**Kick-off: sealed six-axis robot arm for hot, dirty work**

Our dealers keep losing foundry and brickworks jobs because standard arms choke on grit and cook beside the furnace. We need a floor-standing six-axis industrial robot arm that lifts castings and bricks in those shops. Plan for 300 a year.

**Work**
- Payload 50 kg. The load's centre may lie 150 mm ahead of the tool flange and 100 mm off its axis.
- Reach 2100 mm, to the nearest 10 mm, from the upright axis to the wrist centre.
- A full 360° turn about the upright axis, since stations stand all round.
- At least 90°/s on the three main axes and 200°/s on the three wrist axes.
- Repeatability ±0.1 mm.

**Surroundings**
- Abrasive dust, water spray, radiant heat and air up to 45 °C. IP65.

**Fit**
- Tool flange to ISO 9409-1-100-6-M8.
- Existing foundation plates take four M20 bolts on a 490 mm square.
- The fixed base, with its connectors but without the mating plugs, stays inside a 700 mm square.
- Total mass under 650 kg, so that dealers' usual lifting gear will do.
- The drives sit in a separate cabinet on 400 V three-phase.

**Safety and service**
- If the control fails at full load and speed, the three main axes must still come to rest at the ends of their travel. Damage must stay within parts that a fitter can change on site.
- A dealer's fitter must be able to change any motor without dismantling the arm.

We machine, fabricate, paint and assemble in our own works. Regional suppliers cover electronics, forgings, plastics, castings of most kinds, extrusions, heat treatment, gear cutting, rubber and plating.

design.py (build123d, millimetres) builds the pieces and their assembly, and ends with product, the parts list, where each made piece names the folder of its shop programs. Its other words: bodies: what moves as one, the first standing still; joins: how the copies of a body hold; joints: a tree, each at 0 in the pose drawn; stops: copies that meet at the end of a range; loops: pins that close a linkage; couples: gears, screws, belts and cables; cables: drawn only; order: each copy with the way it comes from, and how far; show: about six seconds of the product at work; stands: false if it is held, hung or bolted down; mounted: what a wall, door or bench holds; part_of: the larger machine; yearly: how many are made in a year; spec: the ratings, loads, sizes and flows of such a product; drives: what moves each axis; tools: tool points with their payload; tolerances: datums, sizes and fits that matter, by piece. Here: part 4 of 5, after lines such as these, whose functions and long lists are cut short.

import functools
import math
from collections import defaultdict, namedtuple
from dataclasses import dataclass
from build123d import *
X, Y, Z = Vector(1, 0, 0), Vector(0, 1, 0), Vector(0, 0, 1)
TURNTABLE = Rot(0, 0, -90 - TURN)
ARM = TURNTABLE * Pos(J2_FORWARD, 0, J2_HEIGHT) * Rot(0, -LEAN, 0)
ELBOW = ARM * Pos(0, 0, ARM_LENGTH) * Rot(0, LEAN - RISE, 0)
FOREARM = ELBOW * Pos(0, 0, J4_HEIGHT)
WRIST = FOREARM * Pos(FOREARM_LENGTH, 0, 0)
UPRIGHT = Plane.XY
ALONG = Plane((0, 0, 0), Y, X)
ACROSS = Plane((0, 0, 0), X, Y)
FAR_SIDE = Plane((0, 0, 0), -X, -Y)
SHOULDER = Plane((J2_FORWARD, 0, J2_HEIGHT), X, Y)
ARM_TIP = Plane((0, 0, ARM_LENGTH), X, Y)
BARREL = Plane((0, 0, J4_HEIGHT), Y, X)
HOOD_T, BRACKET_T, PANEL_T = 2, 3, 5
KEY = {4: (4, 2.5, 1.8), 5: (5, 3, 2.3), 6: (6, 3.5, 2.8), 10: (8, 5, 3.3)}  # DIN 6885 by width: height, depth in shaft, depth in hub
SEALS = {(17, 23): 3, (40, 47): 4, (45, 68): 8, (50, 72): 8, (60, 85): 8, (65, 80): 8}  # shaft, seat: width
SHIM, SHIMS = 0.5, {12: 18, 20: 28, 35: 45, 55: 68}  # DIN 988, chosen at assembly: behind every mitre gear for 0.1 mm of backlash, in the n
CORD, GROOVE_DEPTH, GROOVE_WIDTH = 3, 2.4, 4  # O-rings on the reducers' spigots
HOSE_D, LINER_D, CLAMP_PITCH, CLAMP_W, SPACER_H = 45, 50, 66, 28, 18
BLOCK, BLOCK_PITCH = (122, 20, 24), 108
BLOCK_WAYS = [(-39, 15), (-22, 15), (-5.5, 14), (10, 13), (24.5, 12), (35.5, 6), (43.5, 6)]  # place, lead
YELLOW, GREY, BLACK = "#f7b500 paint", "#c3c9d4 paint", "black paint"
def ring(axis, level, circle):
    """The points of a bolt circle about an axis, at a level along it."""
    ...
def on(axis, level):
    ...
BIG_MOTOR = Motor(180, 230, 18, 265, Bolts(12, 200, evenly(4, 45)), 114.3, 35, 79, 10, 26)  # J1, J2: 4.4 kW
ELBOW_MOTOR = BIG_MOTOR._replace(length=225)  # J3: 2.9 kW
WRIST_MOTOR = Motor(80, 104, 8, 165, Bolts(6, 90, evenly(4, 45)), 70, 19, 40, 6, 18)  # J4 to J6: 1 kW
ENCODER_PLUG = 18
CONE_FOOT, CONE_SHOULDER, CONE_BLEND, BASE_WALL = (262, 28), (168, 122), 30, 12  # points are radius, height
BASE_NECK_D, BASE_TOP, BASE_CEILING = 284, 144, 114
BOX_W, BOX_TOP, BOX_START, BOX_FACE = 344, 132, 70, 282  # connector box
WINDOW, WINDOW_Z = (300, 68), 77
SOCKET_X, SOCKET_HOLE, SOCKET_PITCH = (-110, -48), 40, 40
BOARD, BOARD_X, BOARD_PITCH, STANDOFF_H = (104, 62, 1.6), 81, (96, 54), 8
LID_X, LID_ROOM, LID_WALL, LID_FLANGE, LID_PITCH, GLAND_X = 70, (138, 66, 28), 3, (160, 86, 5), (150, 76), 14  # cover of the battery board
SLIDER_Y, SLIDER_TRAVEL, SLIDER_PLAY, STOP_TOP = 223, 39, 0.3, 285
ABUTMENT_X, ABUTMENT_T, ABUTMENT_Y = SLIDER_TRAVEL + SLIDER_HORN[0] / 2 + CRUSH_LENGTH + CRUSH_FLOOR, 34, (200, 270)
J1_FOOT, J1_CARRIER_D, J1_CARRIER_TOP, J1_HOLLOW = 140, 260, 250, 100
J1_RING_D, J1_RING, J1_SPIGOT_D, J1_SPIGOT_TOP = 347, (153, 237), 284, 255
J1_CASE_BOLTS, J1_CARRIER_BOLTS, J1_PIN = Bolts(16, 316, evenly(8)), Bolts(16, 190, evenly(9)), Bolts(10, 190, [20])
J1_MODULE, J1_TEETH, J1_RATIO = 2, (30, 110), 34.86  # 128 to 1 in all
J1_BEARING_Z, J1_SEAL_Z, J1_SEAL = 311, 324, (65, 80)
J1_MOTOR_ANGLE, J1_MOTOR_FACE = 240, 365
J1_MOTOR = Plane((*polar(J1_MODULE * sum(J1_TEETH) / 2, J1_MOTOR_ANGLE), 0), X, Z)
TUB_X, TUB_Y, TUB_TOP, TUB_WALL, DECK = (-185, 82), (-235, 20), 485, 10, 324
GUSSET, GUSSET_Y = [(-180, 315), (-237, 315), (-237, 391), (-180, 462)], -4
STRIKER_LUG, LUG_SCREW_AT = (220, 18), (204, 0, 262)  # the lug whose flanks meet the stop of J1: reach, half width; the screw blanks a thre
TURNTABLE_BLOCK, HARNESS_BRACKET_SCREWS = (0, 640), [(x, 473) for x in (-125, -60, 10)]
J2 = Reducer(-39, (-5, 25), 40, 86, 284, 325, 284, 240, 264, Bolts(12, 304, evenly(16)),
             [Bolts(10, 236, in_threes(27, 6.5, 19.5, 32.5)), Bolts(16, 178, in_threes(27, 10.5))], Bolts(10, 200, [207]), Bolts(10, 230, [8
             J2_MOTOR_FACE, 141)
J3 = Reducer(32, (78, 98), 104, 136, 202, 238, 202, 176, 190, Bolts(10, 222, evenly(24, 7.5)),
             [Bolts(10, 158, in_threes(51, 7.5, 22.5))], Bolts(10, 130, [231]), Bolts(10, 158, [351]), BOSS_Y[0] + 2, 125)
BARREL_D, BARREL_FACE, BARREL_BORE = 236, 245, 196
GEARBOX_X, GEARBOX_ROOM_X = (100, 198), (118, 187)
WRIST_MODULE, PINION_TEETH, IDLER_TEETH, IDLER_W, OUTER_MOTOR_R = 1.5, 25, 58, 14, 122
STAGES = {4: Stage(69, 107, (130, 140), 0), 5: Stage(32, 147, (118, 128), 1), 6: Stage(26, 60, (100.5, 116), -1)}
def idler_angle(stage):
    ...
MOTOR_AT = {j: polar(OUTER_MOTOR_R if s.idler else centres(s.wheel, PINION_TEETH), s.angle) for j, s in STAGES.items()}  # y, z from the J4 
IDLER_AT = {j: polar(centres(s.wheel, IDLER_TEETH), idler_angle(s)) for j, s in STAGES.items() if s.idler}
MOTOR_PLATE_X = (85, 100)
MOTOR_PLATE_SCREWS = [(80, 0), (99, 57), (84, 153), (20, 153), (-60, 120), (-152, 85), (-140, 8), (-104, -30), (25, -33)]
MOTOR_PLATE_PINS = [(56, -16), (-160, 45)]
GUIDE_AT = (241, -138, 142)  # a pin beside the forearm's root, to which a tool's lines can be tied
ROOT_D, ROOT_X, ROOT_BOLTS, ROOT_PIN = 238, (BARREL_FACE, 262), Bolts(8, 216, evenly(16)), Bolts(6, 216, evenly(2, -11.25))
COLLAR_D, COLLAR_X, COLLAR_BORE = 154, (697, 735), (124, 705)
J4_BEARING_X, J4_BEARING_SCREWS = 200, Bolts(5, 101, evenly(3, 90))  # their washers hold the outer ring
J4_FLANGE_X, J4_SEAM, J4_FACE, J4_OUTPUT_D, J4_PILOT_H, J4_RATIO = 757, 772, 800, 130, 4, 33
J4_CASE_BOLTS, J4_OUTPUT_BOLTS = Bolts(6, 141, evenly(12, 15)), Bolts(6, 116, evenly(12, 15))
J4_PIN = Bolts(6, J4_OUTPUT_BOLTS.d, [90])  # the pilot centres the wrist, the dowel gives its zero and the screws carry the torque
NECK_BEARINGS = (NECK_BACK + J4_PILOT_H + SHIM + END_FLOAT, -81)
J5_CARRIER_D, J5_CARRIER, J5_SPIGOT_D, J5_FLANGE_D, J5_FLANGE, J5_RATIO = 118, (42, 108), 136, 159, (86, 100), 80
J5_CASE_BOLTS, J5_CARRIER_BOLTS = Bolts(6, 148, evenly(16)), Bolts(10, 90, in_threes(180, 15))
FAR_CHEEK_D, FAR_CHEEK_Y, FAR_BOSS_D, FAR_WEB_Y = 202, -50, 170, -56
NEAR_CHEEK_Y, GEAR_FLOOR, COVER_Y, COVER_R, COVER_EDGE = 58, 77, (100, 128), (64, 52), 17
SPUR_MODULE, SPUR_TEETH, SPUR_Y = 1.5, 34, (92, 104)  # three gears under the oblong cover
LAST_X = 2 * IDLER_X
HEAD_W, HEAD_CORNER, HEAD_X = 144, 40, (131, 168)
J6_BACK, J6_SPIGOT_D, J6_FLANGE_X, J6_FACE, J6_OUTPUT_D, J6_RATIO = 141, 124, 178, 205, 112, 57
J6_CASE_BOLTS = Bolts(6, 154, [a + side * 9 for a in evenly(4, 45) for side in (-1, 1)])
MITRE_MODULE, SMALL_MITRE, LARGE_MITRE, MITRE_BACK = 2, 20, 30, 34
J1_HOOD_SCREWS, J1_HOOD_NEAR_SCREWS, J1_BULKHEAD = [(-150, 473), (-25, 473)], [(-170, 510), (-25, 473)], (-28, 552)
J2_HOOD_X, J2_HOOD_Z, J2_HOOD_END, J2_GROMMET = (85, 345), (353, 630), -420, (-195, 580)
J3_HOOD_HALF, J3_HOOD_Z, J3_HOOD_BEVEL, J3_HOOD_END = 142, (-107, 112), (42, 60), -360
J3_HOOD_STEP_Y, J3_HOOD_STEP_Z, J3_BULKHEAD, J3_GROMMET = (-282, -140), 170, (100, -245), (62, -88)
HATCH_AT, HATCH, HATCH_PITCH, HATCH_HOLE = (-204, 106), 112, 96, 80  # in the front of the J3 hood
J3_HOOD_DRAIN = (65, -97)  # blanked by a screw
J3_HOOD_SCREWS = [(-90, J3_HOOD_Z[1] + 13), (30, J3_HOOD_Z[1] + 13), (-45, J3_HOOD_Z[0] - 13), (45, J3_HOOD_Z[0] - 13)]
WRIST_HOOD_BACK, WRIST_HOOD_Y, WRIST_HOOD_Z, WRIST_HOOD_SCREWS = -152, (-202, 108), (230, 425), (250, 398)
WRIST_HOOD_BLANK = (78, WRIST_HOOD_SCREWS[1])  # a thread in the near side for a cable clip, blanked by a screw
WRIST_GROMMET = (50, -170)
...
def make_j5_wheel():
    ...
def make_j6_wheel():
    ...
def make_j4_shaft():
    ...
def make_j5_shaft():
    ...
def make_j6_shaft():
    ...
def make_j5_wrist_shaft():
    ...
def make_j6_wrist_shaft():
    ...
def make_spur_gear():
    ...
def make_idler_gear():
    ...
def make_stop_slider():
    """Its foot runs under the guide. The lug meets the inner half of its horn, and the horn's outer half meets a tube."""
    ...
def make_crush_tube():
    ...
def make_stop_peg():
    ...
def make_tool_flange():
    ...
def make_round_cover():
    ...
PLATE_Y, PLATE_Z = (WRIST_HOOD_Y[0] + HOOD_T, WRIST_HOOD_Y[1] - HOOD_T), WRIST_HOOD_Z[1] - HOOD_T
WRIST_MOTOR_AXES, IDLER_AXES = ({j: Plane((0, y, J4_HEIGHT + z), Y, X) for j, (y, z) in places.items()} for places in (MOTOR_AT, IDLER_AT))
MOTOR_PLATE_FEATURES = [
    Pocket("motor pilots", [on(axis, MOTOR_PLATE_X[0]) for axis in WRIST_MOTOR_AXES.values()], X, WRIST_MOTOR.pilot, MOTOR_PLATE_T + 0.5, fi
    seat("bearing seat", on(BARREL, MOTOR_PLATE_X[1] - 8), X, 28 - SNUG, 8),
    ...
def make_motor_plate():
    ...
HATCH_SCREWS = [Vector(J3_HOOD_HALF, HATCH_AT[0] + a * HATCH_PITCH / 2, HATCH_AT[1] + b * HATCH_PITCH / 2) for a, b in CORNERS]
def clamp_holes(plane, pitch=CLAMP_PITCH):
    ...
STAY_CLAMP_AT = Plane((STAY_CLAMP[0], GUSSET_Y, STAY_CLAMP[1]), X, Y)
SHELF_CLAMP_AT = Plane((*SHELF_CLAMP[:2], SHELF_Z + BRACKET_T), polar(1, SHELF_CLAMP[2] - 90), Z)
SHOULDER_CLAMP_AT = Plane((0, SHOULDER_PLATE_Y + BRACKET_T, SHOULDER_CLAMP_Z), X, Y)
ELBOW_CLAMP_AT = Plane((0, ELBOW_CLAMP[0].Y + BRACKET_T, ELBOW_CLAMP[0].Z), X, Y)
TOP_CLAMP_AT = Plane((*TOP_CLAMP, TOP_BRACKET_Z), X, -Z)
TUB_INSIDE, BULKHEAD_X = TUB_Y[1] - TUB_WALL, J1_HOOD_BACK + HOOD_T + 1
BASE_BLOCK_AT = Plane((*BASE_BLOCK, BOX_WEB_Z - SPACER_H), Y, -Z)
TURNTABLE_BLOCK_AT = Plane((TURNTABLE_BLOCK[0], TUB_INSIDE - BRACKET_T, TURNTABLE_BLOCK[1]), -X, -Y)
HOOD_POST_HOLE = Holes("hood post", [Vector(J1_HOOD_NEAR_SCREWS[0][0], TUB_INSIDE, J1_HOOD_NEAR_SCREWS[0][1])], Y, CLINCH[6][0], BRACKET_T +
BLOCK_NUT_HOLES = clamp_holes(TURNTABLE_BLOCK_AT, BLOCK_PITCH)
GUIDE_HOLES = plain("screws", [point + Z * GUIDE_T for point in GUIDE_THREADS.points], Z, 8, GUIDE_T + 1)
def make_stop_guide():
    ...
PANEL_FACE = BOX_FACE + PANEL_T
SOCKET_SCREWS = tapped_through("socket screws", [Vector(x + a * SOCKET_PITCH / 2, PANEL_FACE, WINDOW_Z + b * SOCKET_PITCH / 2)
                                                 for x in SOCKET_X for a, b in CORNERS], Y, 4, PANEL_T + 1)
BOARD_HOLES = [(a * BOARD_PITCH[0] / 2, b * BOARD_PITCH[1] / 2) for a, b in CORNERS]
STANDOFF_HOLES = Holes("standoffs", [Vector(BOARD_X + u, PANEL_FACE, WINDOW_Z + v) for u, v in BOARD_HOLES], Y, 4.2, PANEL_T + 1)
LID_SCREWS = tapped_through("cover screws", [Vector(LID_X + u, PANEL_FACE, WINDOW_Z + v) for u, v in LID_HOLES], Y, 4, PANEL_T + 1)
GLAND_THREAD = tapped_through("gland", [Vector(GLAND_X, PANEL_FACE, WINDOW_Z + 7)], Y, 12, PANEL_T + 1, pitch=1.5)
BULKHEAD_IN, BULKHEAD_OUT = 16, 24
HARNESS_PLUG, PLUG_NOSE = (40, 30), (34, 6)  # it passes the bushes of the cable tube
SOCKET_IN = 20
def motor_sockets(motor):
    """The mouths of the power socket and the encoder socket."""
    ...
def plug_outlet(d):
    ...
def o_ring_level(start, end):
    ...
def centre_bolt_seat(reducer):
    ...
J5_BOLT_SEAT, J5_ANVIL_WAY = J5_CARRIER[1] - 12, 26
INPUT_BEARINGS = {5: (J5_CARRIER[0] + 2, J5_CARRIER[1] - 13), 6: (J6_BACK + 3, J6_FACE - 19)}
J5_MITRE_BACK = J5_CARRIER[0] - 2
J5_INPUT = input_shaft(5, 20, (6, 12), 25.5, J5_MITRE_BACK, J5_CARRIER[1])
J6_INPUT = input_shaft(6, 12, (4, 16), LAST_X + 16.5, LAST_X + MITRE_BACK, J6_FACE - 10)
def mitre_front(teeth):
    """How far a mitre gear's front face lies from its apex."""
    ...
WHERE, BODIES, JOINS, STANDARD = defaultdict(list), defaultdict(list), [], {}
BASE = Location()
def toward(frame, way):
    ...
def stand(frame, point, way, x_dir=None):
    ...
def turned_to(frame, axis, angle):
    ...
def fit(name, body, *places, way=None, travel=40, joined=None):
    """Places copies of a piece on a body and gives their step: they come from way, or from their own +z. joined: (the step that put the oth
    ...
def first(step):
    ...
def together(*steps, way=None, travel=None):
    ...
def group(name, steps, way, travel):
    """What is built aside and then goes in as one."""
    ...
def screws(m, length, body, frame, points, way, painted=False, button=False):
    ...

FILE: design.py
def from_aside(step, axis, travel):
    """Screws that come in sideways, toward an axis, before they go down their holes: a step for each."""
    name = first(step).rpartition("-")[0]
    offsets = [WHERE[name][int(copy.rpartition("-")[2]) - 1].position - axis.position for copy in step["put"]]
    outward = [(offset - axis.direction * offset.dot(axis.direction)).normalized() * travel for offset in offsets]
    return [{"put": [copy], "path": [list(Vector(step["from"]) * step["travel"]), list(way)]} for copy, way in zip(step["put"], outward)]


def dowels(d, body, frame, points, way, step):
    """Half of each is pressed into the face at the points."""
    return fit(f"Dowel {d}x20", body, *(stand(frame, point - way * 10, way) for point in points), joined=(step, "press"))


def bearing(name, inner_body, outer_body, place, way, travel=40, shaft=None, housing=None):
    return together(fit(f"Bearing {name} inner ring", inner_body, place, way=way, travel=travel, joined=shaft and (shaft, "press")),
                    fit(f"Bearing {name} outer ring", outer_body, place, joined=housing and (housing, "press")))


def lip_seal(shaft, d, body, place, housing, way=None, travel=40):
    return fit(f"Lip seal {shaft}x{d}", body, place, way=way, travel=travel, joined=(housing, "press"))


def keys(blank, body, place, shaft):
    """A step for each key seat of a shaft."""
    return [fit(f"Key {width}x{length}", body, place * Pos(round(blank.diameter(at)) / 2 - KEY[width][1], 0, at), way=toward(place, X),
                travel=10, joined=(shaft, "press")) for width, length, at in blank.keys]


def o_ring(d, start, end, body, place):
    step = fit(f"O-ring {d}", body, place * Pos(0, 0, o_ring_level(start, end)))
    STANDARD[f"O-ring {d}"] = {"bought": f"ORING {d - 2 * GROOVE_DEPTH:g}x{CORD}", "material": "rubber FKM", "finish": "black rubber"}
    return {"put": step["put"], "in_place": "opened"}


def grease_plug(body, frame, holes):
    return fit("Grease plug", body, stand(frame, holes.points[0], holes.way), travel=15)


def taper_plug(body, frame, holes):
    return fit("Taper plug", body, stand(frame, holes.points[0] - holes.way * 1.5, holes.way), travel=15)


def feature(features, name):
    return next(f for f in features if f.name == name)


def set_screw(m, body, place, holes, bore):
    return fit(f"Set screw M{m}x{m}", body, stand(place, Vector(-bore / 2 - m, 0, holes.points[0].Z), -X), travel=15)


def clamp(body, frame, plane, length=10):
    feet = [plane.from_local_coords((x * CLAMP_PITCH / 2, 0, 2)) for x in (-1, 1)]
    return [together(*(fit(name, body, frame * plane.location, travel=20) for name in ("Hose clamp", "Clamp liner"))),
            screws(6, length, body, frame, feet, plane.z_dir, button=True)]


def clamp_block(body, frame, plane, length, way):
    heads = [plane.from_local_coords((x * BLOCK_PITCH / 2, 0, BLOCK[2])) for x in (-1, 1)]
    return [fit("Clamp block", body, frame * plane.location, way=toward(frame, way.normalized()), travel=150), screws(6, length, body, frame, heads, plane.z_dir)]


def bracket(name, body, frame, plane, way, travel):
    """A bracket gets the nuts for its clamp pressed into its back, and then goes on."""
    plate = fit(name, body, frame)
    nuts = fit("Clinch nut M6", body, *(stand(frame, p - plane.z_dir * BRACKET_T, -plane.z_dir) for p in clamp_holes(plane).points), travel=8,
               joined=(plate, "press"))
    return group(name.lower(), [plate, nuts], way, travel)


def on_spacers(name, body, frame, posts, plane, length):
    way = plane.z_dir
    return [fit("Spacer", body, *(stand(frame, post, way) for post in posts)), *bracket(name, body, frame, plane, toward(frame, way), 20),
            screws(6, length, body, frame, [post + way * (SPACER_H + BRACKET_T) for post in posts], way, button=True), *clamp(body, frame, plane)]


def welded(body, frame, *names):
    """The sheets of a hood, welded to the first."""
    steps = [fit(names[0][0], body, frame)]
    return steps + [fit(name, body, frame, way=toward(frame, way), travel=300, joined=(steps[0], "weld")) for name, way in names[1:]]


def bulkhead(body, frame, point, way, t, opening):
    """Its nut comes in from the open side. Gives the two steps, and that of the harness plug on its back."""
    connector = fit("Bulkhead connector", body, stand(frame, point, way), travel=25)
    nut = fit("Bulkhead nut", body, stand(frame, point - way * t, -way))
    plug = fit("Harness plug", body, stand(frame, point - way * BULKHEAD_IN, -way), travel=10, joined=(connector, "press"))
    return [connector, {"put": nut["put"], "path": [list(Vector(nut["from"]) * 100), list(opening * 250)]}], plug


def grommet(body, frame, point, way):
    return {"put": fit("Grommet", body, stand(frame, point, way))["put"], "in_place": "opened"}


MOTORS, OUTLETS = {}, {}


def servo(joint, kind, body, place, rotor, travel):
    """A motor at place, with its rotor standing as rotor."""
    stator = fit(f"{kind} motor stator", body, place, way=toward(place, -Z), travel=travel)
    turning = fit(f"{kind} motor rotor", f"J{joint} rotor", rotor)
    MOTORS[joint] = [first(stator), first(turning)]
    return together(stator, turning, fit(f"{kind} motor brake", body, place), fit(f"{kind} motor encoder", body, place))


def motor_screws(motor, length, body, place):
    return screws(motor.bolts.m, length, body, place, ring(UPRIGHT, -motor.flange, motor.bolts), -Z)


def plugs(joint, motor, body, place, turns):
    """The power plug and the encoder plug of a motor, each turned so far from pointing at the shaft."""
    stator, _, _, encoder = next(step for step in SERVOS if MOTORS[joint][0] in step["put"])["put"]
    steps = []
    for use, socket, d, angle, holder in zip(("power", "encoder"), motor_sockets(motor), (motor.plug, ENCODER_PLUG), turns, (stator, encoder)):
        seat_ = turned_to(place, socket, angle)
        steps.append(fit(f"Angled plug {d}", body, seat_, travel=8, joined=({"put": [holder]}, "press")))
        OUTLETS[joint, use] = (body, seat_, plug_outlet(d), X)
    return steps


def idler_on_stud(name, piece, body, place, angle, stud_name, stud, length):
    """A stud in its pilot, the idler on two bearings, and the screw that holds them all. Gives the steps and the idler."""
    at, out = place * Pos(0, 0, stud.outside[-2][1]), toward(place, Z)
    post, gear = fit(stud_name, body, place), fit(piece, name, at * Rot(0, 0, angle))
    return [
        post,
        *group(name, [gear, bearing("6901", body, name, at, -out, shaft=post, housing=gear), fit("Bearing spacer", body, at * Pos(0, 0, 6)),
                      bearing("6901", body, name, at * Pos(0, 0, IDLER_W - 6), out, shaft=post, housing=gear)], out, 30),
        fit("Thick washer M6", body, at * Pos(0, 0, IDLER_W)),
        screws(6, length, body, at, [on(UPRIGHT, IDLER_W + 3)], Z),
    ], gear


UP, DOWN = Z, -Z

# ---------------------------------------------------------------- base, J1 and the turntable
base = fit("Base", "base", BASE)
turntable = fit("Turntable", "turntable", TURNTABLE)
j1_case, j1_carrier, j1_input = fit("J1 reducer case", "turntable", TURNTABLE), fit("J1 reducer carrier", "base", BASE), fit("J1 reducer input",
    "J1 gear", TURNTABLE)
centre_gear = fit("Centre gear", "J1 gear", TURNTABLE)
j1_drive = turned_to(TURNTABLE, J1_MOTOR, meshing(0, J1_TEETH[1], J1_MOTOR_ANGLE, J1_TEETH[0]))
j1_motor = stand(TURNTABLE, on(J1_MOTOR, J1_MOTOR_FACE), -Z, -X)
j1_servo = servo(1, "Large", "turntable", j1_motor, stand(j1_drive, (0, 0, J1_MOTOR_FACE), -Z, X), 90)
j1_pinion = fit("J1 pinion", "J1 rotor", j1_drive, way=DOWN, travel=70)
j2_motor = stand(TURNTABLE, on(SHOULDER, J2.motor_face), Y, -Z)
j2_servo = servo(2, "Large", "turntable", j2_motor, j2_motor, 90)
j3_motor = stand(ELBOW, on(ACROSS, J3.motor_face), Y, -Z)
j3_servo = servo(3, "Elbow", "elbow", j3_motor, j3_motor, 90)
wrist_motors = {j: ELBOW * axis.location * Pos(0, 0, MOTOR_PLATE_X[0]) for j, axis in WRIST_MOTOR_AXES.items()}
idler_angles = {j: meshing(0, STAGES[j].wheel, idler_angle(STAGES[j]), IDLER_TEETH) for j in IDLER_AT}
pinion_angles = {j: meshing(idler_angles[j], IDLER_TEETH, -(Vector(MOTOR_AT[j]) - Vector(IDLER_AT[j])).get_signed_angle(X, Z), PINION_TEETH) if s.idler
                 else meshing(0, s.wheel, s.angle, PINION_TEETH) for j, s in STAGES.items()}
wrist_servos = {j: servo(j, "Wrist", "elbow", place, place * Rot(0, 0, pinion_angles[j]), 45) for j, place in wrist_motors.items()}
SERVOS = [j1_servo, j2_servo, j3_servo, *wrist_servos.values()]
NEAR, FAR, FORWARD = toward(ARM, Y), toward(ARM, -Y), toward(ELBOW, X)
J1_BULKHEAD_AT, J3_BULKHEAD_AT = Vector(BULKHEAD_X, *J1_BULKHEAD), Vector(*J3_BULKHEAD, J3_HOOD_STEP_Z)
cable_tube, stay, harness_bracket = fit("Cable tube", "base", BASE, joined=(base, "press")), fit("Stay", "turntable", TURNTABLE, way=FAR, travel=10), fit(
    "Harness bracket", "turntable", TURNTABLE)
j1_bulkhead, j1_harness_plug = bulkhead("turntable", TURNTABLE, J1_BULKHEAD_AT, -X, BRACKET_T, UP)
hood_post = fit("Hood post", "turntable", stand(TURNTABLE, HOOD_POST_HOLE.points[0] - Y * BRACKET_T, Y), way=FAR, joined=(harness_bracket, "press"))
block_nuts = fit("Clinch nut M6", "turntable", *(stand(TURNTABLE, point + Y * BRACKET_T, Y) for point in BLOCK_NUT_HOLES.points), travel=8,
                 joined=(harness_bracket, "press"))
slider, stop_guide = fit("Stop slider", "J1 stop", Pos(0, SLIDER_Y), travel=90), fit("Stop guide", "base", BASE)
crush_tubes = [fit("Crush tube", "base", stand(BASE, holes.points[0] - holes.way * ABUTMENT_T, -holes.way), way=Y, travel=60) for holes in CRUSH_SCREWS]
ties = fit("Cable tie", "turntable", *(TURNTABLE * STAY_CLAMP_AT.location * Pos(0, y * TIE_PITCH[1] / 2) for y in (-1, 1)), joined=(stay, "tie"))

J1_STEPS = [
    base,
    cable_tube,
    fit("Tube bush", "base", stand(BASE, on(UPRIGHT, CABLE_TUBE.start), -Z), travel=20, joined=(cable_tube, "press")),
    fit("Tube bush", "base", Pos(0, 0, CABLE_TUBE.end), travel=20, joined=(cable_tube, "press")),
    slider,
    stop_guide | {"travel": 80},
    screws(8, 25, "base", BASE, GUIDE_HOLES.points, Z),
    *crush_tubes,
    *(screws(8, 45, "base", BASE, holes.points, holes.way) for holes in CRUSH_SCREWS),
    *(fit(name, "base", stand(BASE, holes.points[0], holes.way), travel=30)
      for name, holes in (("Grease fitting", GREASE_INLET), ("Grease nipple", NIPPLE_THREAD), ("Earth bolt", EARTH_THREAD))),
    *group("turntable", [
        turntable,
        screws(12, 25, "turntable", TURNTABLE, [Vector(LUG_SCREW_AT)], -Z, painted=True),
        lip_seal(*J1_SEAL, "turntable", stand(TURNTABLE, on(UPRIGHT, J1_SEAL_Z + 8), -Z), turntable, travel=110),
        *group("J1 reducer", [
            together(j1_case, j1_carrier, j1_input),
            dowels(10, "base", BASE, ring(UPRIGHT, J1_FOOT, J1_PIN), -Z, j1_carrier),
            o_ring(J1_SPIGOT_D, J1_SPIGOT_TOP, J1_RING[1], "turntable", TURNTABLE),
            centre_gear,
            screws(8, 30, "J1 gear", TURNTABLE, CENTRE_GEAR_HOLES.points, Z),
            bearing("6816", "J1 gear", "turntable", TURNTABLE * Pos(0, 0, J1_BEARING_Z), UP, shaft=centre_gear, housing=turntable),
        ], DOWN, 100),
        screws(16, 110, "turntable", TURNTABLE, ring(UPRIGHT, J1_RING[0], J1_CASE_BOLTS), -Z, painted=True),
    ], UP, 220),
    screws(16, 50, "base", BASE, ring(UPRIGHT, BASE_CEILING, J1_CARRIER_BOLTS), -Z),
    fit("Spacer", "base", *(stand(BASE, point, -Z) for point in BASE_BLOCK_THREADS.points)),
    *clamp_block("base", BASE, BASE_BLOCK_AT, 50, DOWN),
    {"group": "harness bracket", "steps": [harness_bracket, hood_post, block_nuts, *j1_bulkhead]},
    {"put": ["@harness bracket"], "path": [list(toward(TURNTABLE, Vector(-10, -20))), list(UP * 260)]},
    screws(6, 12, "turntable", TURNTABLE, [Vector(x, TUB_INSIDE - BRACKET_T, z) for x, z in HARNESS_BRACKET_SCREWS], -Y, button=True),
    *clamp_block("turntable", TURNTABLE, TURNTABLE_BLOCK_AT, 35, -Y),
    *group("J1 motor", [j1_servo, j1_pinion, set_screw(8, "J1 rotor", j1_drive, J1_SET_SCREW, BIG_MOTOR.shaft)], UP, 220),
    motor_screws(BIG_MOTOR, 35, "turntable", j1_motor),
    *plugs(1, BIG_MOTOR, "turntable", j1_motor, (180, 180)),
    j1_harness_plug,
    *(grease_plug("turntable", TURNTABLE, feature(TURNTABLE_FEATURES, name)) for name in ("grease plug", "grease drain of J2")),
    fit("Buffer", "turntable", stand(TURNTABLE, BUFFER_STUD.points[0], BUFFER_STUD.way), travel=20),
    screws(8, 16, "turntable", TURNTABLE, feature(TURNTABLE_FEATURES, "transport holes").points, Z, painted=True),
    stay,
    screws(6, 16, "turntable", TURNTABLE, [Vector(x, GUSSET_Y - BRACKET_T, z) for x, z in STAY_SCREWS], -Y),
    {"put": ties["put"], "in_place": "tied"},
    *on_spacers("Shelf", "turntable", TURNTABLE, feature(TURNTABLE_FEATURES, "shelf screws").points, SHELF_CLAMP_AT, 35),
]


# ---------------------------------------------------------------- J2, the lower arm and J3
def arm_joint(joint, reducer, body, housing, frame, axis, arm_axis, motor, servo_step, length):
    """The reducer of J2 or J3 goes into its housing, and then the motor with the input gear on its shaft. Gives the steps and the reducer's parts."""
    case_at, rotor = frame * axis.location, f"J{joint} rotor"
    parts = [fit(f"J{joint} reducer case", body, case_at), fit(f"J{joint} reducer output", "lower arm", ARM * arm_axis.location),
             fit(f"J{joint} reducer input", rotor, stand(frame, axis.origin, Y, -Z), travel=90)]
    return [
        lip_seal(50, 72, body, stand(frame, on(axis, reducer.motor_face + 7), Y), housing, FAR),
        *group(f"J{joint} reducer", [together(*parts[:2]), o_ring(reducer.spigot, reducer.back, reducer.flange[0], body, case_at),
                                     dowels(10, "lower arm", ARM, ring(arm_axis, reducer.face, reducer.pin), Y, parts[1])], NEAR, 120),
        screws(reducer.case_bolts.m, length, body, frame, ring(axis, reducer.flange[1], reducer.case_bolts), Y),
        *group(f"J{joint} motor", [servo_step, parts[2], screws(12, 35, rotor, frame, [on(axis, centre_bolt_seat(reducer))], Y) | {"travel": 180}], FAR, 240),
        motor_screws(BIG_MOTOR, 35, body, motor),
    ], [first(part) for part in parts]


def hub_screws(hub, reducer):
    return [*(screws(b.m, 35, "lower arm", ARM, feature(ARM_FEATURES, f"{hub} bolts M{b.m}").points, Y, painted=True) for b in reducer.output_bolts),
            grease_plug("lower arm", ARM, feature(ARM_FEATURES, f"{hub} grease plug"))]


elbow = fit("Elbow housing", "elbow", ELBOW)
j2_steps, J2_PARTS = arm_joint(2, J2, "turntable", turntable, TURNTABLE, SHOULDER, ACROSS, j2_motor, j2_servo, 50)
j3_steps, J3_PARTS = arm_joint(3, J3, "elbow", elbow, ELBOW, ACROSS, ARM_TIP, j3_motor, j3_servo, 40)
pegs = [fit("Stop peg", "lower arm", stand(ARM, peg, -Y)) for peg in PEGS]
ARM_STEPS = [
    *j2_steps,
    *plugs(2, BIG_MOTOR, "turntable", j2_motor, (-45, -90)),
    *group("lower arm", [
        fit("Lower arm", "lower arm", ARM),
        together(*pegs),
        screws(12, 35, "lower arm", ARM, [peg - Y * STOP_PEG.inside[0][1] for peg in PEGS], -Y),
        # the first peg meets the buffer; the others meet bare lugs, and are cushioned themselves
        together(*(fit("Peg sleeve", "lower arm", stand(ARM, peg - Y * 0.5, -Y), joined=(step, "press")) for peg, step in zip(PEGS[1:], pegs[1:]))),
    ], NEAR, 80),
    *hub_screws("shoulder", J2),
    *group("elbow", [
        elbow,
        *j3_steps,
        *plugs(3, ELBOW_MOTOR, "elbow", j3_motor, (-90, -90)),
        dowels(6, "elbow", ELBOW, ring(BARREL, BARREL_FACE, ROOT_PIN), X, elbow),
        dowels(6, "elbow", ELBOW, behind_elbow(GEARBOX_X[0], MOTOR_PLATE_PINS), -X, elbow),
        grease_plug("elbow", ELBOW, feature(ELBOW_FEATURES, "grease plug")),
        *(taper_plug("elbow", ELBOW, drain) for drain in ELBOW_DRAINS),
    ], FAR, 60),
    *hub_screws("elbow", J3),
]

# ---------------------------------------------------------------- forearm, its three shafts, J4 and the wrist motors
IN_FOREARM, IN_WRIST = FOREARM * ALONG.location, WRIST * ALONG.location
shafts = {j: fit(f"J{j} shaft", f"J{j} shaft", IN_FOREARM) for j in STAGES}
wheels = {j: fit(f"J{j} wheel", f"J{j} shaft", IN_FOREARM, way=-FORWARD, travel=60, joined=(shafts[j], "press")) for j in STAGES}
pinion_places = {j: turned_to(ELBOW, axis, pinion_angles[j]) for j, axis in WRIST_MOTOR_AXES.items()}
pinions = {j: fit("Wrist pinion", f"J{j} rotor", place, travel=50) for j, place in pinion_places.items()}
idler_steps, idlers = {}, {}
for j, name, blank, length in ((6, "Short stud", SHORT_STUD, 30), (5, "Idler stud", IDLER_STUD, 45)):
    idler_steps[j], idlers[j] = idler_on_stud(f"J{j} idler", "Motor idler", "elbow", ELBOW * IDLER_AXES[j].location * Pos(0, 0, MOTOR_PLATE_X[1]),
                                              idler_angles[j], name, blank, length)
j4_case, j4_output, j4_input = fit("J4 reducer case", "elbow", IN_FOREARM), fit("J4 reducer output", "neck", IN_FOREARM), fit("J4 reducer input",
    "J4 shaft", IN_FOREARM)
tube, motor_plate = fit("Forearm tube", "elbow", FOREARM), fit("Motor plate", "elbow", ELBOW)
j4_rear_key, j4_front_key = keys(J4_SHAFT, "J4 shaft", IN_FOREARM, shafts[4])
retainers = feature(FOREARM_FEATURES, "bearing screws").points


def wrist_motor(j):
    """Each motor goes in, and comes out, on its own with its pinion."""
    rotor, place = f"J{j} rotor", pinion_places[j]
    return [*group(f"J{j} motor", [wrist_servos[j], pinions[j], fit("Shaft end washer", rotor, place * Pos(0, 0, PINION_X[1])),
                                   screws(6, 30, rotor, place, [on(UPRIGHT, PINION_X[1] + 3)], Z)], -FORWARD, 80),
            motor_screws(WRIST_MOTOR, 16, "elbow", wrist_motors[j])]


def facing_back(x):
    return stand(FOREARM, on(ALONG, x), -X)

FOREARM_STEPS = [
    *group("forearm", [
        tube,
        lip_seal(60, 85, "elbow", facing_back(ROOT_SEAL_X), tube),
        *group("J4 shaft", [shafts[4], bearing("6011", "J4 shaft", "elbow", IN_FOREARM * Pos(0, 0, J4_BEARING_X), -FORWARD, 90, shaft=shafts[4],
                                               housing=tube), j4_front_key], -FORWARD, 520),
        fit("Thick washer M5", "elbow", *(stand(FOREARM, point, -X) for point in retainers)),
        screws(5, 12, "elbow", FOREARM, [point - X * 2 for point in retainers], -X),
        j4_rear_key,
        wheels[4] | {"travel": 80},
        *group("J5 shaft", [shafts[5], bearing("6906", "J5 shaft", "J4 shaft", IN_FOREARM * Pos(0, 0, J5_BEARINGS_X[0]), -FORWARD, shaft=shafts[5],
                                               housing=shafts[4]), *keys(J5_SHAFT, "J5 shaft", IN_FOREARM, shafts[5])], -FORWARD, 610),
        bearing("6906", "J5 shaft", "J4 shaft", IN_FOREARM * Pos(0, 0, J5_BEARINGS_X[1]), FORWARD, 80, shaft=shafts[5], housing=shafts[4]),
        lip_seal(40, 47, "J4 shaft", facing_back(J4_SHAFT.start + SEALS[40, 47]), shafts[4]),
        wheels[5],
        shafts[6] | {"from": list(-FORWARD), "travel": 640},
        bearing("6801", "J6 shaft", "J5 shaft", IN_FOREARM * Pos(0, 0, J6_FRONT_X), FORWARD, shaft=shafts[6], housing=shafts[5]),
        # the seal goes heel first over the rear end of the J6 shaft, where its track is the largest diameter that it passes
        lip_seal(17, 23, "J5 shaft", facing_back(J5_SHAFT.inside[0][1]), shafts[5]),
        # the thrust washer between the two inner shafts keeps each from creeping out of its bearing's seat
        fit("Thrust washer", "J6 shaft", IN_FOREARM * Pos(0, 0, WHEELS[6].blank.end), way=-FORWARD, travel=60),
        *keys(J6_SHAFT, "J6 shaft", IN_FOREARM, shafts[6]),
        wheels[6],  # wheel and bearing are pressed on against a support under the shaft's front end
        bearing("6001", "J6 shaft", "elbow", IN_FOREARM * Pos(0, 0, J6_SHAFT.start), -FORWARD, shaft=shafts[6], housing=motor_plate),
        *group("J4 reducer", [together(j4_case, j4_output, j4_input), o_ring(*COLLAR_BORE, COLLAR_X[1], "elbow", IN_FOREARM)], FORWARD, 110),
        screws(6, 35, "elbow", FOREARM, ring(ALONG, J4_FLANGE_X, J4_CASE_BOLTS), X),
        fit("Air fitting", "elbow", stand(FOREARM, FOREARM_JIG[1].points[0], -Z), travel=15),
    ], FORWARD, 170),
    screws(8, 30, "elbow", FOREARM, ring(ALONG, ROOT_X[1], ROOT_BOLTS), X),
    *group("motor plate", [motor_plate, *idler_steps[6], *idler_steps[5]], -FORWARD, 60),
    screws(6, 25, "elbow", ELBOW, behind_elbow(MOTOR_PLATE_X[0], MOTOR_PLATE_SCREWS), -X),
    *(step for j in STAGES for step in wrist_motor(j)),
    *(step for j in STAGES for step in plugs(j, WRIST_MOTOR, "elbow", wrist_motors[j], (-45, -90))),
]

# ---------------------------------------------------------------- wrist
SPUR_ANGLE = 180 + 180 / SMALL_MITRE
BACKWARD = stand(WRIST, (0, 0, 0), -X, Y)


def shim(bore, body, place, back, way):
    return fit(f"Shim {bore}", body, place * Pos(0, 0, back - SHIM), way=way, travel=60)


def end_screw(washer, t, m, length, body, place, face):
    """The washer and the screw that hold a mitre gear on a reducer's input."""
    return [fit(washer, body, stand(place, on(UPRIGHT, face), -Z)), screws(m, length, body, place, [on(UPRIGHT, face - t)], -Z)]


def cross_drive(name, spur_body, body, axis, cheek=None):
    """A cartridge with its shaft and mitre gear goes in, then its spur gear goes on. cheek: the piece that turns on the cartridge.
    Gives the steps and the two gears."""
    fixed, place = WRIST * axis.location, turned_to(WRIST, axis, SPUR_ANGLE)
    cartridge, shaft = fit("Cartridge", body, fixed), fit("Cross shaft", name, place, travel=90)
    mitre, spur = fit("Small mitre gear", name, place, way=FAR, joined=(shaft, "press")), fit("Spur gear", spur_body, place)
    inner_key, outer_key = keys(CROSS_SHAFT, name, place, shaft)
    pivot = [bearing("6813", body, "wrist", fixed * Pos(0, 0, CHEEK_BEARING_Y), FAR, 50, shaft=cartridge, housing=cheek)] if cheek else []
    return [
        *group(name, [cartridge, *pivot, bearing("6001", name, body, fixed * Pos(0, 0, MITRE_BACK), FAR, shaft=shaft, housing=cartridge), shaft,
                      bearing("6001", name, body, fixed * Pos(0, 0, CROSS_COLLAR[1]), NEAR, shaft=shaft, housing=cartridge),
                      shim(12, name, place, MITRE_BACK, FAR), inner_key, mitre, outer_key], NEAR, 100),
        screws(5, 40, body, fixed, CARTRIDGE_HOLES.points, Z),
        spur,
        fit("Thick washer M5", name, place * Pos(0, 0, SPUR_Y[1])),
        screws(5, 10, name, place, [on(UPRIGHT, SPUR_Y[1] + 2)], Z),
    ], first(mitre), first(spur)


def input_bearings(joint, housing, place):
    """The rings of the two bearings that come in a wrist reducer."""
    places = [place * Pos(0, 0, at) for at in INPUT_BEARINGS[joint]]
    return [fit(f"J{joint} reducer {part} ring", body, *places) for part, body in (("inner", f"J{joint} input"), ("outer", housing))]


neck, wrist_body = fit("Wrist neck", "neck", WRIST), fit("Wrist body", "wrist", WRIST, way=FORWARD, travel=210)
j5_tail, j6_tail = fit("J5 wrist shaft", "J5 wrist shaft", IN_WRIST), fit("J6 wrist shaft", "J6 wrist shaft", IN_WRIST, way=FORWARD, travel=280)
j5_keys, j6_keys = keys(J5_WRIST_SHAFT, "J5 wrist shaft", IN_WRIST, j5_tail), keys(J6_WRIST_SHAFT, "J6 wrist shaft", IN_WRIST, j6_tail)
j5_driver, j6_driver = fit("J5 driving mitre gear", "J5 wrist shaft", BACKWARD, way=FORWARD, travel=60,
                           joined=(j5_tail, "press")), fit("Small mitre gear", "J6 wrist shaft", BACKWARD, way=FORWARD, joined=(j6_tail, "press"))
j5_at, j5_turned = WRIST * FAR_SIDE.location, turned_to(WRIST, FAR_SIDE, 180 / LARGE_MITRE)
j5_case, j5_carrier, j5_input = fit("J5 reducer case", "wrist", j5_at), fit("J5 reducer carrier", "neck", j5_at), fit("J5 reducer input", "J5 input", j5_turned)
j5_driven = fit("J5 driven mitre gear", "J5 input", j5_turned, way=NEAR, joined=(j5_input, "press"))
j6_case, j6_output, j6_input = fit("J6 reducer case", "wrist", IN_WRIST), fit("J6 reducer output", "flange", IN_WRIST), fit("J6 reducer input",
    "J6 input", IN_WRIST)
j6_driven = fit("Small mitre gear", "J6 input", IN_WRIST * Pos(0, 0, LAST_X), way=-FORWARD, joined=(j6_input, "press"))
j5_shim, j6_shim = shim(20, "J5 input", j5_at, J5_MITRE_BACK, NEAR), shim(12, "J6 input", IN_WRIST, LAST_X + MITRE_BACK, -FORWARD)
cross_steps, cross_mitre, cross_spur = cross_drive("cross shaft", "sun gear", "neck", ACROSS, wrist_body)
last_steps, last_mitre, last_spur = cross_drive("last shaft", "last shaft", "wrist", LAST)
stud_steps, idler = idler_on_stud("idler", "Idler gear", "wrist", WRIST * IDLER.location * Pos(0, 0, GEAR_FLOOR), meshing(SPUR_ANGLE, SPUR_TEETH, 0, SPUR_TEETH),
                                  "Idler stud", IDLER_STUD, 45)
WRIST_STEPS = [
    dowels(6, "neck", FOREARM, ring(ALONG, J4_FACE, J4_PIN), X, j4_output),
    *group("wrist", [
        neck,
        *group("wrist shafts", [
            j5_tail,
            lip_seal(45, 68, "neck", IN_WRIST * Pos(0, 0, NECK_BEARINGS[0] + 16), neck, -FORWARD, 140),
            bearing("6008", "J5 wrist shaft", "neck", IN_WRIST * Pos(0, 0, NECK_BEARINGS[0]), -FORWARD, 130, shaft=j5_tail, housing=neck),
            bearing("6008", "J5 wrist shaft", "neck", IN_WRIST * Pos(0, 0, NECK_BEARINGS[1]), FORWARD, 60, shaft=j5_tail, housing=neck),
            lip_seal(17, 23, "J5 wrist shaft", IN_WRIST * Pos(0, 0, J6_TAIL + 7), j5_tail, -FORWARD, 50),
            j6_tail,
            bearing("6803", "J6 wrist shaft", "J5 wrist shaft", IN_WRIST * Pos(0, 0, J6_TAIL + 1), -FORWARD, shaft=j6_tail, housing=j5_tail),
            bearing("6901", "J6 wrist shaft", "J5 wrist shaft", IN_WRIST * Pos(0, 0, -MITRE_BACK - 6), FORWARD, shaft=j6_tail, housing=j5_tail),
            shim(35, "J5 wrist shaft", BACKWARD, LARGE_MITRE_BACK, FORWARD), shim(12, "J6 wrist shaft", BACKWARD, MITRE_BACK, FORWARD),
            *j5_keys, *j6_keys, j5_driver, j6_driver,
        ], -FORWARD, 200),
        shim(55, "neck", IN_WRIST, NECK_BEARINGS[0], -FORWARD),  # picked from the depth of the outer ring under the flange's face
        wrist_body,
        *group("J5 reducer", [together(j5_case, j5_carrier, j5_input, *input_bearings(5, "neck", j5_at)),
                              o_ring(J5_SPIGOT_D, 2 - FAR_CHEEK_Y, J5_FLANGE[0], "wrist", j5_at), j5_shim,
                              *keys(J5_INPUT, "J5 input", j5_turned, j5_input), j5_driven,
                              *end_screw("Shaft end washer", 3, 6, 16, "J5 input", j5_turned, mitre_front(LARGE_MITRE))], FAR, 80),
        screws(10, 70, "neck", WRIST, ring(FAR_SIDE, J5_BOLT_SEAT, J5_CARRIER_BOLTS), -Y),
        fit("Round cover", "wrist", j5_at),
        screws(6, 35, "wrist", j5_at, ROUND_COVER_HOLES.points, Z),
        lip_seal(65, 80, "wrist", WRIST * ACROSS.location * Pos(0, 0, NEAR_CHEEK_Y), wrist_body, travel=60),
        *cross_steps,
        *last_steps,
        *stud_steps,
        *group("J6 reducer", [together(j6_case, j6_output, j6_input, *input_bearings(6, "flange", IN_WRIST)),
                              dowels(6, "flange", IN_WRIST, TOOL_FLANGE_SLOT.points, Z, j6_output),
                              o_ring(J6_SPIGOT_D, J6_BACK, HEAD_X[1], "wrist", IN_WRIST), j6_shim,
                              *keys(J6_INPUT, "J6 input", IN_WRIST, j6_input), j6_driven,
                              *end_screw("Thick washer M5", 2, 5, 12, "J6 input", IN_WRIST, LAST_X + mitre_front(SMALL_MITRE))], FORWARD, 70),
        screws(6, 25, "wrist", WRIST, ring(ALONG, J6_FLANGE_X, J6_CASE_BOLTS), X),
        fit("Oblong cover", "wrist", WRIST, way=NEAR),
        screws(5, 25, "wrist", WRIST, COVER_FEATURES[1].points, Y),
        grease_plug("wrist", WRIST, COVER_FEATURES[2]),
        taper_plug("neck", WRIST, NECK_OUTLET),
        taper_plug("wrist", WRIST, WRIST_OUTLET),
        fit("Tool flange", "flange", IN_WRIST),
        screws(6, 25, "flange", IN_WRIST, TOOL_FLANGE_HOLES[2].points, Z),
    ], FORWARD, 125),
    *from_aside(screws(6, 25, "neck", WRIST, ring(ALONG, NECK_FLANGE_X, J4_OUTPUT_BOLTS), X), Axis(WRIST.position, FORWARD), 150),
    fit("Fixed zero plate", "elbow", FOREARM, way=NEAR),
    screws(4, 10, "elbow", FOREARM, [p + Y * BRACKET_T for p in feature(FOREARM_FEATURES, "zero plate screws").points], Y, button=True),
    fit("Turning zero plate", "neck", WRIST, way=NEAR),
    screws(4, 10, "neck", WRIST, [p + Y * BRACKET_T for p in feature(NECK_FEATURES, "zero plate screws").points], Y, button=True),
]


# ---------------------------------------------------------------- brackets, hoods and the connector plate
# The hoods keep off dust and radiant heat but are not tight: motors, plugs, sockets and the battery cover carry the sealing.
def hood_screws(body, frame, points, way, m=6, length=10):
    return screws(m, length, body, frame, [point + way * HOOD_T for point in points], way, painted=True, button=True)


floor_bolts = fit("Floor bolt", "base", *(Pos(point + Z * 3) for point in FLOOR_BOLTS), travel=45)
panel = fit("Connector plate", "base", BASE)
board_at, lid_at = stand(BASE, (BOARD_X, BOX_FACE + STANDOFF_H, WINDOW_Z), Y, X), stand(BASE, (LID_X, PANEL_FACE, WINDOW_Z), Y, X)
j3_lid, j3_hood = welded("elbow", ELBOW, ("J3 hood lid", Z), ("J3 hood", -Z))
hatch_nuts = fit("Clinch nut M4", "elbow", *(stand(ELBOW, point - X * HOOD_T, -X) for point in HATCH_SCREWS), travel=8, joined=(j3_hood, "press"))
drain = Vector(*J3_HOOD_DRAIN, J3_HOOD_Z[0] + HOOD_T)
drain_nut = fit("Clinch nut M4", "elbow", stand(ELBOW, drain, Z), travel=8, joined=(j3_hood, "press"))
wrist_hood, wrist_hood_back = welded("elbow", ELBOW, ("Wrist hood", Z), ("Wrist hood back", -Z))
blank = Vector(WRIST_HOOD_BLANK[0], PLATE_Y[1], WRIST_HOOD_BLANK[1])
blank_nut = fit("Clinch nut M4", "elbow", stand(ELBOW, blank, -Y), travel=8, joined=(wrist_hood, "press"))
j3_bulkhead, j3_harness_plug = bulkhead("elbow", ELBOW, J3_BULKHEAD_AT, Z, HOOD_T, NEAR)
to_hatch = [-Z * 35, Y * (HATCH_AT[0] - J3_BULKHEAD[1]), X * 80]  # the plug is reached through the hatch
FITTING_STEPS = [
    *on_spacers("Shoulder plate", "lower arm", ARM, feature(ARM_FEATURES, "cable plate screws").points, SHOULDER_CLAMP_AT, 30),
    fit("Elbow plate", "lower arm", ARM, way=NEAR, travel=80),
    *clamp("lower arm", ARM, ELBOW_CLAMP_AT, 16),
    *group("top clamp", [*bracket("Top bracket", "elbow", ELBOW, TOP_CLAMP_AT, toward(ELBOW, Z), 20), *clamp("elbow", ELBOW, TOP_CLAMP_AT)],
           toward(ELBOW, Z), 60),
    screws(6, 12, "elbow", ELBOW, [p + X * BRACKET_T for p in feature(ELBOW_FEATURES, "bracket screws").points], X, button=True),
    fit("Guide pin", "elbow", stand(ELBOW, GUIDE_AT, X), travel=15),
    *group("J2 hood", welded("turntable", TURNTABLE, ("J2 hood upper", Z), ("J2 hood lower", -Z), ("J2 hood end", -Y)), FAR, 290),
    hood_screws("turntable", TURNTABLE, feature(TURNTABLE_FEATURES, "shoulder hood screws").points, -Y),
    grommet("turntable", TURNTABLE, (J2_HOOD_X[0], *J2_GROMMET), -X),
    *group("J1 hood", welded("turntable", TURNTABLE, ("J1 hood", Z), ("J1 hood near side", Y), ("J1 hood far side", -Y)), UP, 300),
    hood_screws("turntable", TURNTABLE, [Vector(x, TUB_Y[1], z) for x, z in J1_HOOD_NEAR_SCREWS], Y),
    hood_screws("turntable", TURNTABLE, feature(TURNTABLE_FEATURES, "hood screws, far").points, -Y),
    *group("J3 hood", [j3_lid, *group("J3 hood with nuts", [j3_hood, hatch_nuts, drain_nut], j3_hood["from"], 300), *j3_bulkhead], FAR, 260),
    grommet("elbow", ELBOW, (*J3_GROMMET, J3_HOOD_Z[1]), Z),
    {"put": j3_harness_plug["put"], "path": [list(toward(ELBOW, move)) for move in to_hatch]},
    hood_screws("elbow", ELBOW, [drain], -Z, 4, 8),
    *from_aside(hood_screws("elbow", ELBOW, feature(ELBOW_FEATURES, "hood screws").points[:2], -Y),
                Axis((ELBOW * Pos(200, 0, J3_HOOD_SCREWS[0][1])).position, NEAR), 300),
    hood_screws("elbow", ELBOW, feature(ELBOW_FEATURES, "hood screws").points[2:], -Y),
    fit("Hatch", "elbow", ELBOW, way=FORWARD, travel=10),
    hood_screws("elbow", ELBOW, HATCH_SCREWS, X, 4, 8),
    *group("wrist hood", [wrist_hood, blank_nut, wrist_hood_back], -FORWARD, 270),
    hood_screws("elbow", ELBOW, [blank], Y, 4, 8),
    grommet("elbow", ELBOW, (*WRIST_GROMMET, WRIST_HOOD_Z[0]), -Z),
    *(hood_screws("elbow", ELBOW, holes.points, holes.way, 5) for holes in MOTOR_PLATE_FEATURES[-2:]),
    *group("connector plate", [
        panel,
        fit("Standoff", "base", *(stand(BASE, point - Y * PANEL_T, Y) for point in STANDOFF_HOLES.points), way=-Y, joined=(panel, "press")),
        fit("Gland", "base", stand(BASE, GLAND_THREAD.points[0] - Y * PANEL_T, -Y), travel=12),
        fit("Battery board", "base", board_at),
        screws(3, 6, "base", board_at, [Vector(u, v, BOARD[2]) for u, v in BOARD_HOLES], Z, button=True),
        fit("Power socket", "base", stand(BASE, (SOCKET_X[0], PANEL_FACE, WINDOW_Z), Y, X)),
        fit("Signal socket", "base", stand(BASE, (SOCKET_X[1], PANEL_FACE, WINDOW_Z), Y, X)),
        screws(4, 8, "base", BASE, [point + Y * 4 for point in SOCKET_SCREWS.points], Y, button=True),
    ], Y, 60),
    screws(5, 12, "base", BASE, [point + Y * PANEL_T for point in PANEL_THREADS.points], Y, painted=True, button=True),
    *group("battery cover", [fit("Battery cover", "base", lid_at), fit("Cover seal", "base", lid_at, way=-Y, travel=10)], Y, 40),
    fit("Washer M4", "base", *(stand(BASE, point + Y * LID_FLANGE[2], Y) for point in LID_SCREWS.points)),
    screws(4, 10, "base", BASE, [point + Y * (LID_FLANGE[2] + 0.8) for point in LID_SCREWS.points], Y),
    fit("Floor washer", "base", *(Pos(point) for point in FLOOR_BOLTS)),
    *from_aside(floor_bolts, Axis.Z, 500),
]

# ================================================================ harness: the sleeve
FRAMES = {"base": BASE, "turntable": TURNTABLE, "lower arm": ARM, "elbow": ELBOW}


def via(body, *stations):
    """Points of a cable in a link's own axes; a station is a point, or a point and the way the cable runs there."""
    return [(body, FRAMES[body], *(station if len(station) == 2 else (station, None))) for station in stations]


def clamped(body, plane, way, height=LINER_D / 2, length=CLAMP_W):
    """Every clamp grips the sleeve, so the loop over each joint has its own fixed length."""
    return via(body, *((plane.from_local_coords((0, y * way * length / 2, height)), plane.y_dir * way) for y in (-1, 1)))


def through_block(body, plane, k, way):
    return via(body, *((plane.from_local_coords((BLOCK_WAYS[k][0], y * way * BLOCK[1] / 2, BLOCK[2] / 2)), plane.y_dir * way) for y in (-1, 1)))


def into_plug(joint, use):
    body, place, point, way = OUTLETS[joint, use]
    return [(body, place, point, -way)]


def cable(d, finish, *runs):
    stations = [station for run in runs for station in run]
    points = [(frame * Pos(point)).position for _, frame, point, _ in stations]
    smooth = lambda k: (points[k] - points[k - 1]).normalized() + (points[k + 1] - points[k]).normalized()
    ways = [smooth(k) if way is None else toward(frame, way) for k, (_, frame, _, way) in enumerate(stations)]
    return {"d": d, "finish": finish, "through": [[station[0], list(point), list(way.normalized())] for station, point, way in zip(stations, points, ways)]}


def through_j1(k, socket, pin, before, loop, lane, above):
    """Lead k: from its socket through the base's clamp block, round a spare loop in the base, up the tube and through the turntable's block.
    It twists only between the two blocks. lane: its place in the tube with J1 at zero, and the height from which it stands straight."""
    start, (x, y, straight) = Vector(SOCKET_X[socket] + pin[0], PANEL_FACE - SOCKET_IN, WINDOW_Z + pin[1]), lane
    return [*via("base", (start, -Y), before), *through_block("base", BASE_BLOCK_AT, k, 1), *via("base", *loop, ((y, -x, straight), Z), ((y, -x, J1_RING[1]), Z)),
            *via("turntable", ((x, y, CABLE_TUBE.end + TUBE_BUSH.end), Z), above), *through_block("turntable", TURNTABLE_BLOCK_AT, k, -1)]


def into_bulkhead(pin):
    return via("turntable", (J1_BULKHEAD_AT + Vector(BULKHEAD_IN + HARNESS_PLUG[1], *pin), -X))


def from_bulkhead(pin):
    return via("elbow", (J3_BULKHEAD_AT + Vector(*pin, -BULKHEAD_IN - HARNESS_PLUG[1]), -Z))


def to_wrist_hood(pin, under, between_):
    """From the bulkhead along the J3 motor and up through both grommets."""
    lower, upper = Vector(*J3_GROMMET, J3_HOOD_Z[1]) + Vector(pin), Vector(*WRIST_GROMMET, WRIST_HOOD_Z[0]) + Vector(pin)
    return from_bulkhead(pin) + via("elbow", *under, (lower, Z), between_, (upper, Z))


# Supply, all from the cabinet, which holds the fuses, through the two sockets at the back of the base:
#   400 V three-phase from six drives, on the power socket. J1 and J2: 17 A rated, 41 A for 3 s, 4 x 4 mm2. J3: 11 A, 28 A for 3 s, 4 x 2.5 mm2.
#   J4 to J6: 3 A, 9 A for 3 s, 4 x 0.75 mm2.
#   24 V, 5 A for the six spring-applied brakes: a pair in each power lead, switched by its drive's brake output.
#   The stop buttons of cabinet and pendant cut drives and brakes.
#   5 V, 1 A and a serial pair for the six absolute encoders, on the signal socket, each to its drive's feedback input.
#   3.6 V, 0.3 mA from the battery board, which keeps the encoders' turn counts: joined to their leads at the signal socket.
#   Earth: 4 mm2 from the power socket to the base's earth bolt, and a core of every power lead to the motor's frame, and so to turntable and elbow.
# J1 and J2 have leads of their own. J3 to J6 run as three trunks to the bulkhead in the tub, in the sleeve to the bulkhead of the J3 hood, and from there singly.
# The leads through J1 are screened torsion cable for 180 degrees a metre: each has 1.03 m or more between the blocks, in bends of five diameters or more.
# They are made up and tested on the connector plate. The harness plug passes the tube first, then the motor plugs one by one, the large ones before the small.
POWER, SIGNAL, SLEEVE = "orange rubber", "green rubber", "#d5d7dc paint"
GLAND_AT = GLAND_THREAD.points[0]
CABLES = [
    cable(15, POWER, through_j1(0, 0, (-8, -8), (-88, 189, 70), [(219, -16, 35), (200, -118, 20), (104, -152, 16), (0, -69, 49)], (-16, 10, 194), (8, -21, 481)),
          via("turntable", (17, -17, 713), (-35, -37, 727), (-77, -46, 690), (-71, -22, 576)), into_plug(1, "power")),
    cable(15, POWER, through_j1(1, 0, (-8, 8), (-90, 204, 83), [(213, 85, 30), (224, -13, 18), (150, -72, 16), (15, -30, 46)], (4, -19, 131), (10, -39, 509)),
          via("turntable", (14, -24, 697), (1, -74, 713), (4, -128, 685), (58, -175, 602), (85, -193, 582), (103, -216, 568)), into_plug(2, "power")),
    cable(14, POWER, through_j1(2, 0, (8, -8), (-79, 212, 72), [(152, 167, 35), (189, 86, 20), (138, 4, 19), (24, -13, 85)], (9, 17, 220), (14, -1, 428)),
          via("turntable", (-5, -6, 707), (-38, -5, 729), (-76, -3, 721), (-98, -2, 687), (-77, -6, 589), (-97, -20, 555)), into_bulkhead((-5, -8))),
    cable(13, POWER, through_j1(3, 0, (8, 8), (-83, 226, 84), [(137, 181, 19), (209, 80, 15), (169, -4, 15), (29, -14, 40)], (-12, -16, 137), (-13, -35, 473)),
          via("turntable", (-23, 8, 707), (-58, 10, 729), (-96, 9, 720), (-116, 3, 687), (-92, -5, 593), (-108, -14, 563)), into_bulkhead((9, 0))),
    cable(12, SIGNAL, through_j1(4, 1, (-10, 0), (-44, 233, 77), [(104, 203, 76), (167, 112, 23), (144, 32, 14), (44, -3, 39)], (-20, -5, 138), (-28, -22, 461)),
          via("turntable", (-32, -15, 709), (-63, -18, 730), (-100, -16, 721), (-118, -13, 688), (-90, -17, 603), (-105, -25, 572)), into_bulkhead((-5, 8))),
    cable(6, SIGNAL, through_j1(5, 1, (2, 8), (-36, 241, 81), [(189, 148, 15), (234, -24, 14), (168, -90, 17), (16, -22, 65)], (-3, -10, 138), (-27, -29, 527)),
          via("turntable", (-25, -30, 694), (5, -87, 698), (85, -199, 591), (103, -224, 581), (141, -343, 589), (148, -376, 570)), into_plug(2, "encoder")),
    cable(6, SIGNAL, through_j1(6, 1, (6, 0), (-33, 247, 77), [(117, 200, 38), (177, 97, 13), (148, 25, 33), (30, -1, 71)], (-10, -6, 142), (2, 2, 410)),
          via("turntable", (-52, -20, 676), (-67, -46, 669)), into_plug(1, "encoder")),

    cable(3, BLACK, via("base", ((SOCKET_X[1] + 10, PANEL_FACE - SOCKET_IN, WINDOW_Z + 11), -Y), (-30, 243, 95), (-3, 226, 96), (11, 236, 93),
                        (GLAND_AT - Y * (PANEL_T + 22), Y), (GLAND_AT + Y * 10, Y),
                        (GLAND_AT + Vector(11.5, 22), X), ((GLAND_X + 23, BOX_FACE + STANDOFF_H + BOARD[2] + 6, GLAND_AT.Z), -Y))),
    cable(4, "green and yellow rubber", via("base", ((SOCKET_X[0] - 17, PANEL_FACE - SOCKET_IN, WINDOW_Z), -Y), (-138, 157, 65), (-141, 129, 81),
                                            (EARTH_THREAD.points[0] - Z * (BASE_WALL + 14), Z))),
    # the grease line from the nipple to the foot of the J1 reducer
    cable(6, "white plastic", via("base", (NIPPLE_THREAD.points[0] - Z * (BASE_WALL + 10), -Z), (125, 112, 80), (70, 85, 72), (14, 50, 73),
                                  (GREASE_INLET.points[0] - Z * 16, Z))),
    cable(HOSE_D, SLEEVE, via("turntable", (J1_BULKHEAD_AT - X * BULKHEAD_OUT, -X), (-269, -8, 529)),
          clamped("turntable", STAY_CLAMP_AT, 1, HOSE_D / 2, TIE_PITCH[1]), via("turntable", (-275, 55, 343), (-212, 154, 368)),
          clamped("turntable", SHELF_CLAMP_AT, 1),
          via("turntable", (4, 386, 395), (90, 404, 403), (155, 375, 432), (181, 323, 477)), clamped("lower arm", SHOULDER_CLAMP_AT, -1),
          via("lower arm", (0, 175, 250), (0, 200, 450), (0, 192, 700)), clamped("lower arm", ELBOW_CLAMP_AT, -1),
          via("lower arm", (10, 260, 940), (114, 366, 865)), via("elbow", (232, 379, 75), (322, 308, 170), (273, 134, 307)),
          clamped("elbow", TOP_CLAMP_AT, 1), via("elbow", (250, -138, 361), (180, -220, 324), (J3_BULKHEAD_AT + Z * BULKHEAD_OUT, -Z))),
    cable(13, POWER, from_bulkhead((-11, -5)), via("elbow", (72, -247, 86), (30, -240, 73), (-50, -223, 110), (-80, -202, 101)), into_plug(3, "power")),
    cable(6, SIGNAL, from_bulkhead((-3, -14)), via("elbow", (43, -259, 84), (-17, -253, 60)), into_plug(3, "encoder")),
    cable(8, POWER, to_wrist_hood((11, 4), [(115, -186, 54), (93, -113, 66)], (71, -130, 179)), via("elbow", (59, -157, 319), (54, -118, 350)), into_plug(4, "power")),
    cable(8, POWER, to_wrist_hood((7, -6), [(100, -197, 54), (82, -122, 74)], (62, -139, 180)), via("elbow", (59, -180, 289)), into_plug(5, "power")),
    cable(8, POWER, to_wrist_hood((4, 11), [(105, -173, 59), (81, -107, 68)], (58, -105, 171)), via("elbow", (66, -139, 334), (59, -36, 374)), into_plug(6, "power")),
    cable(5, SIGNAL, to_wrist_hood((-3, 4), [(95, -190, 77), (70, -118, 81)], (48, -121, 186)), via("elbow", (10, -165, 325), (-19, -95, 337)), into_plug(4, "encoder")),
    cable(5, SIGNAL, to_wrist_hood((0, -4), [(93, -202, 75), (69, -127, 84)], (52, -128, 181)), via("elbow", (10, -172, 300)), into_plug(5, "encoder")),
    cable(5, SIGNAL, to_wrist_hood((-6, 11), [(80, -185, 77), (62, -105, 80)], (48, -116, 191)), via("elbow", (15, -150, 345), (-22, -20, 362)), into_plug(6, "encoder")),
]


def copies(name, piece):
    return [place * piece for place in WHERE[name]]


if __name__ == "__main__":
    assembly = Compound(children=[
        *copies("Base", make_base()),  # Base
        *copies("Turntable", make_turntable()),  # Turntable
        *copies("Lower arm", make_lower_arm()),  # Lower arm
        *copies("Elbow housing", make_elbow_housing()),  # Elbow housing
        *copies("Forearm tube", make_forearm_tube()),  # Forearm tube
        *copies("Wrist neck", make_wrist_neck()),  # Wrist neck
        *copies("Wrist body", make_wrist_body()),  # Wrist body
        *copies("Oblong cover", make_oblong_cover()),  # Oblong cover
        *copies("Round cover", make_round_cover()),  # Round cover
        *copies("Motor plate", make_motor_plate()),  # Motor plate
        *copies("Tool flange", make_tool_flange()),  # Tool flange
        *copies("Cable tube", make_cable_tube()),  # Cable tube
        *copies("Tube bush", make_tube_bush()),  # Tube bush
        *copies("Stop peg", make_stop_peg()),  # Stop peg
        *copies("Stop slider", make_stop_slider()),  # Stop slider
        *copies("Crush tube", make_crush_tube()),  # Crush tube
        *copies("Stop guide", make_stop_guide()),  # Stop guide
        *copies("Centre gear", make_centre_gear()),  # Centre gear
        *copies("J1 pinion", make_j1_pinion()),  # J1 pinion
        *copies("Wrist pinion", make_wrist_pinion()),  # Wrist pinion
        *copies("Motor idler", make_motor_idler()),  # Motor idler
        *copies("J4 wheel", make_j4_wheel()),  # J4 wheel
        *copies("J5 wheel", make_j5_wheel()),  # J5 wheel
        *copies("J6 wheel", make_j6_wheel()),  # J6 wheel
        *copies("Spur gear", make_spur_gear()),  # Spur gear
        *copies("Idler gear", make_idler_gear()),  # Idler gear
        *copies("J4 shaft", make_j4_shaft()),  # J4 shaft
        *copies("J5 shaft", make_j5_shaft()),  # J5 shaft
        *copies("J6 shaft", make_j6_shaft()),  # J6 shaft
        *copies("J5 wrist shaft", make_j5_wrist_shaft()),  # J5 wrist shaft
        *copies("J6 wrist shaft", make_j6_wrist_shaft()),  # J6 wrist shaft
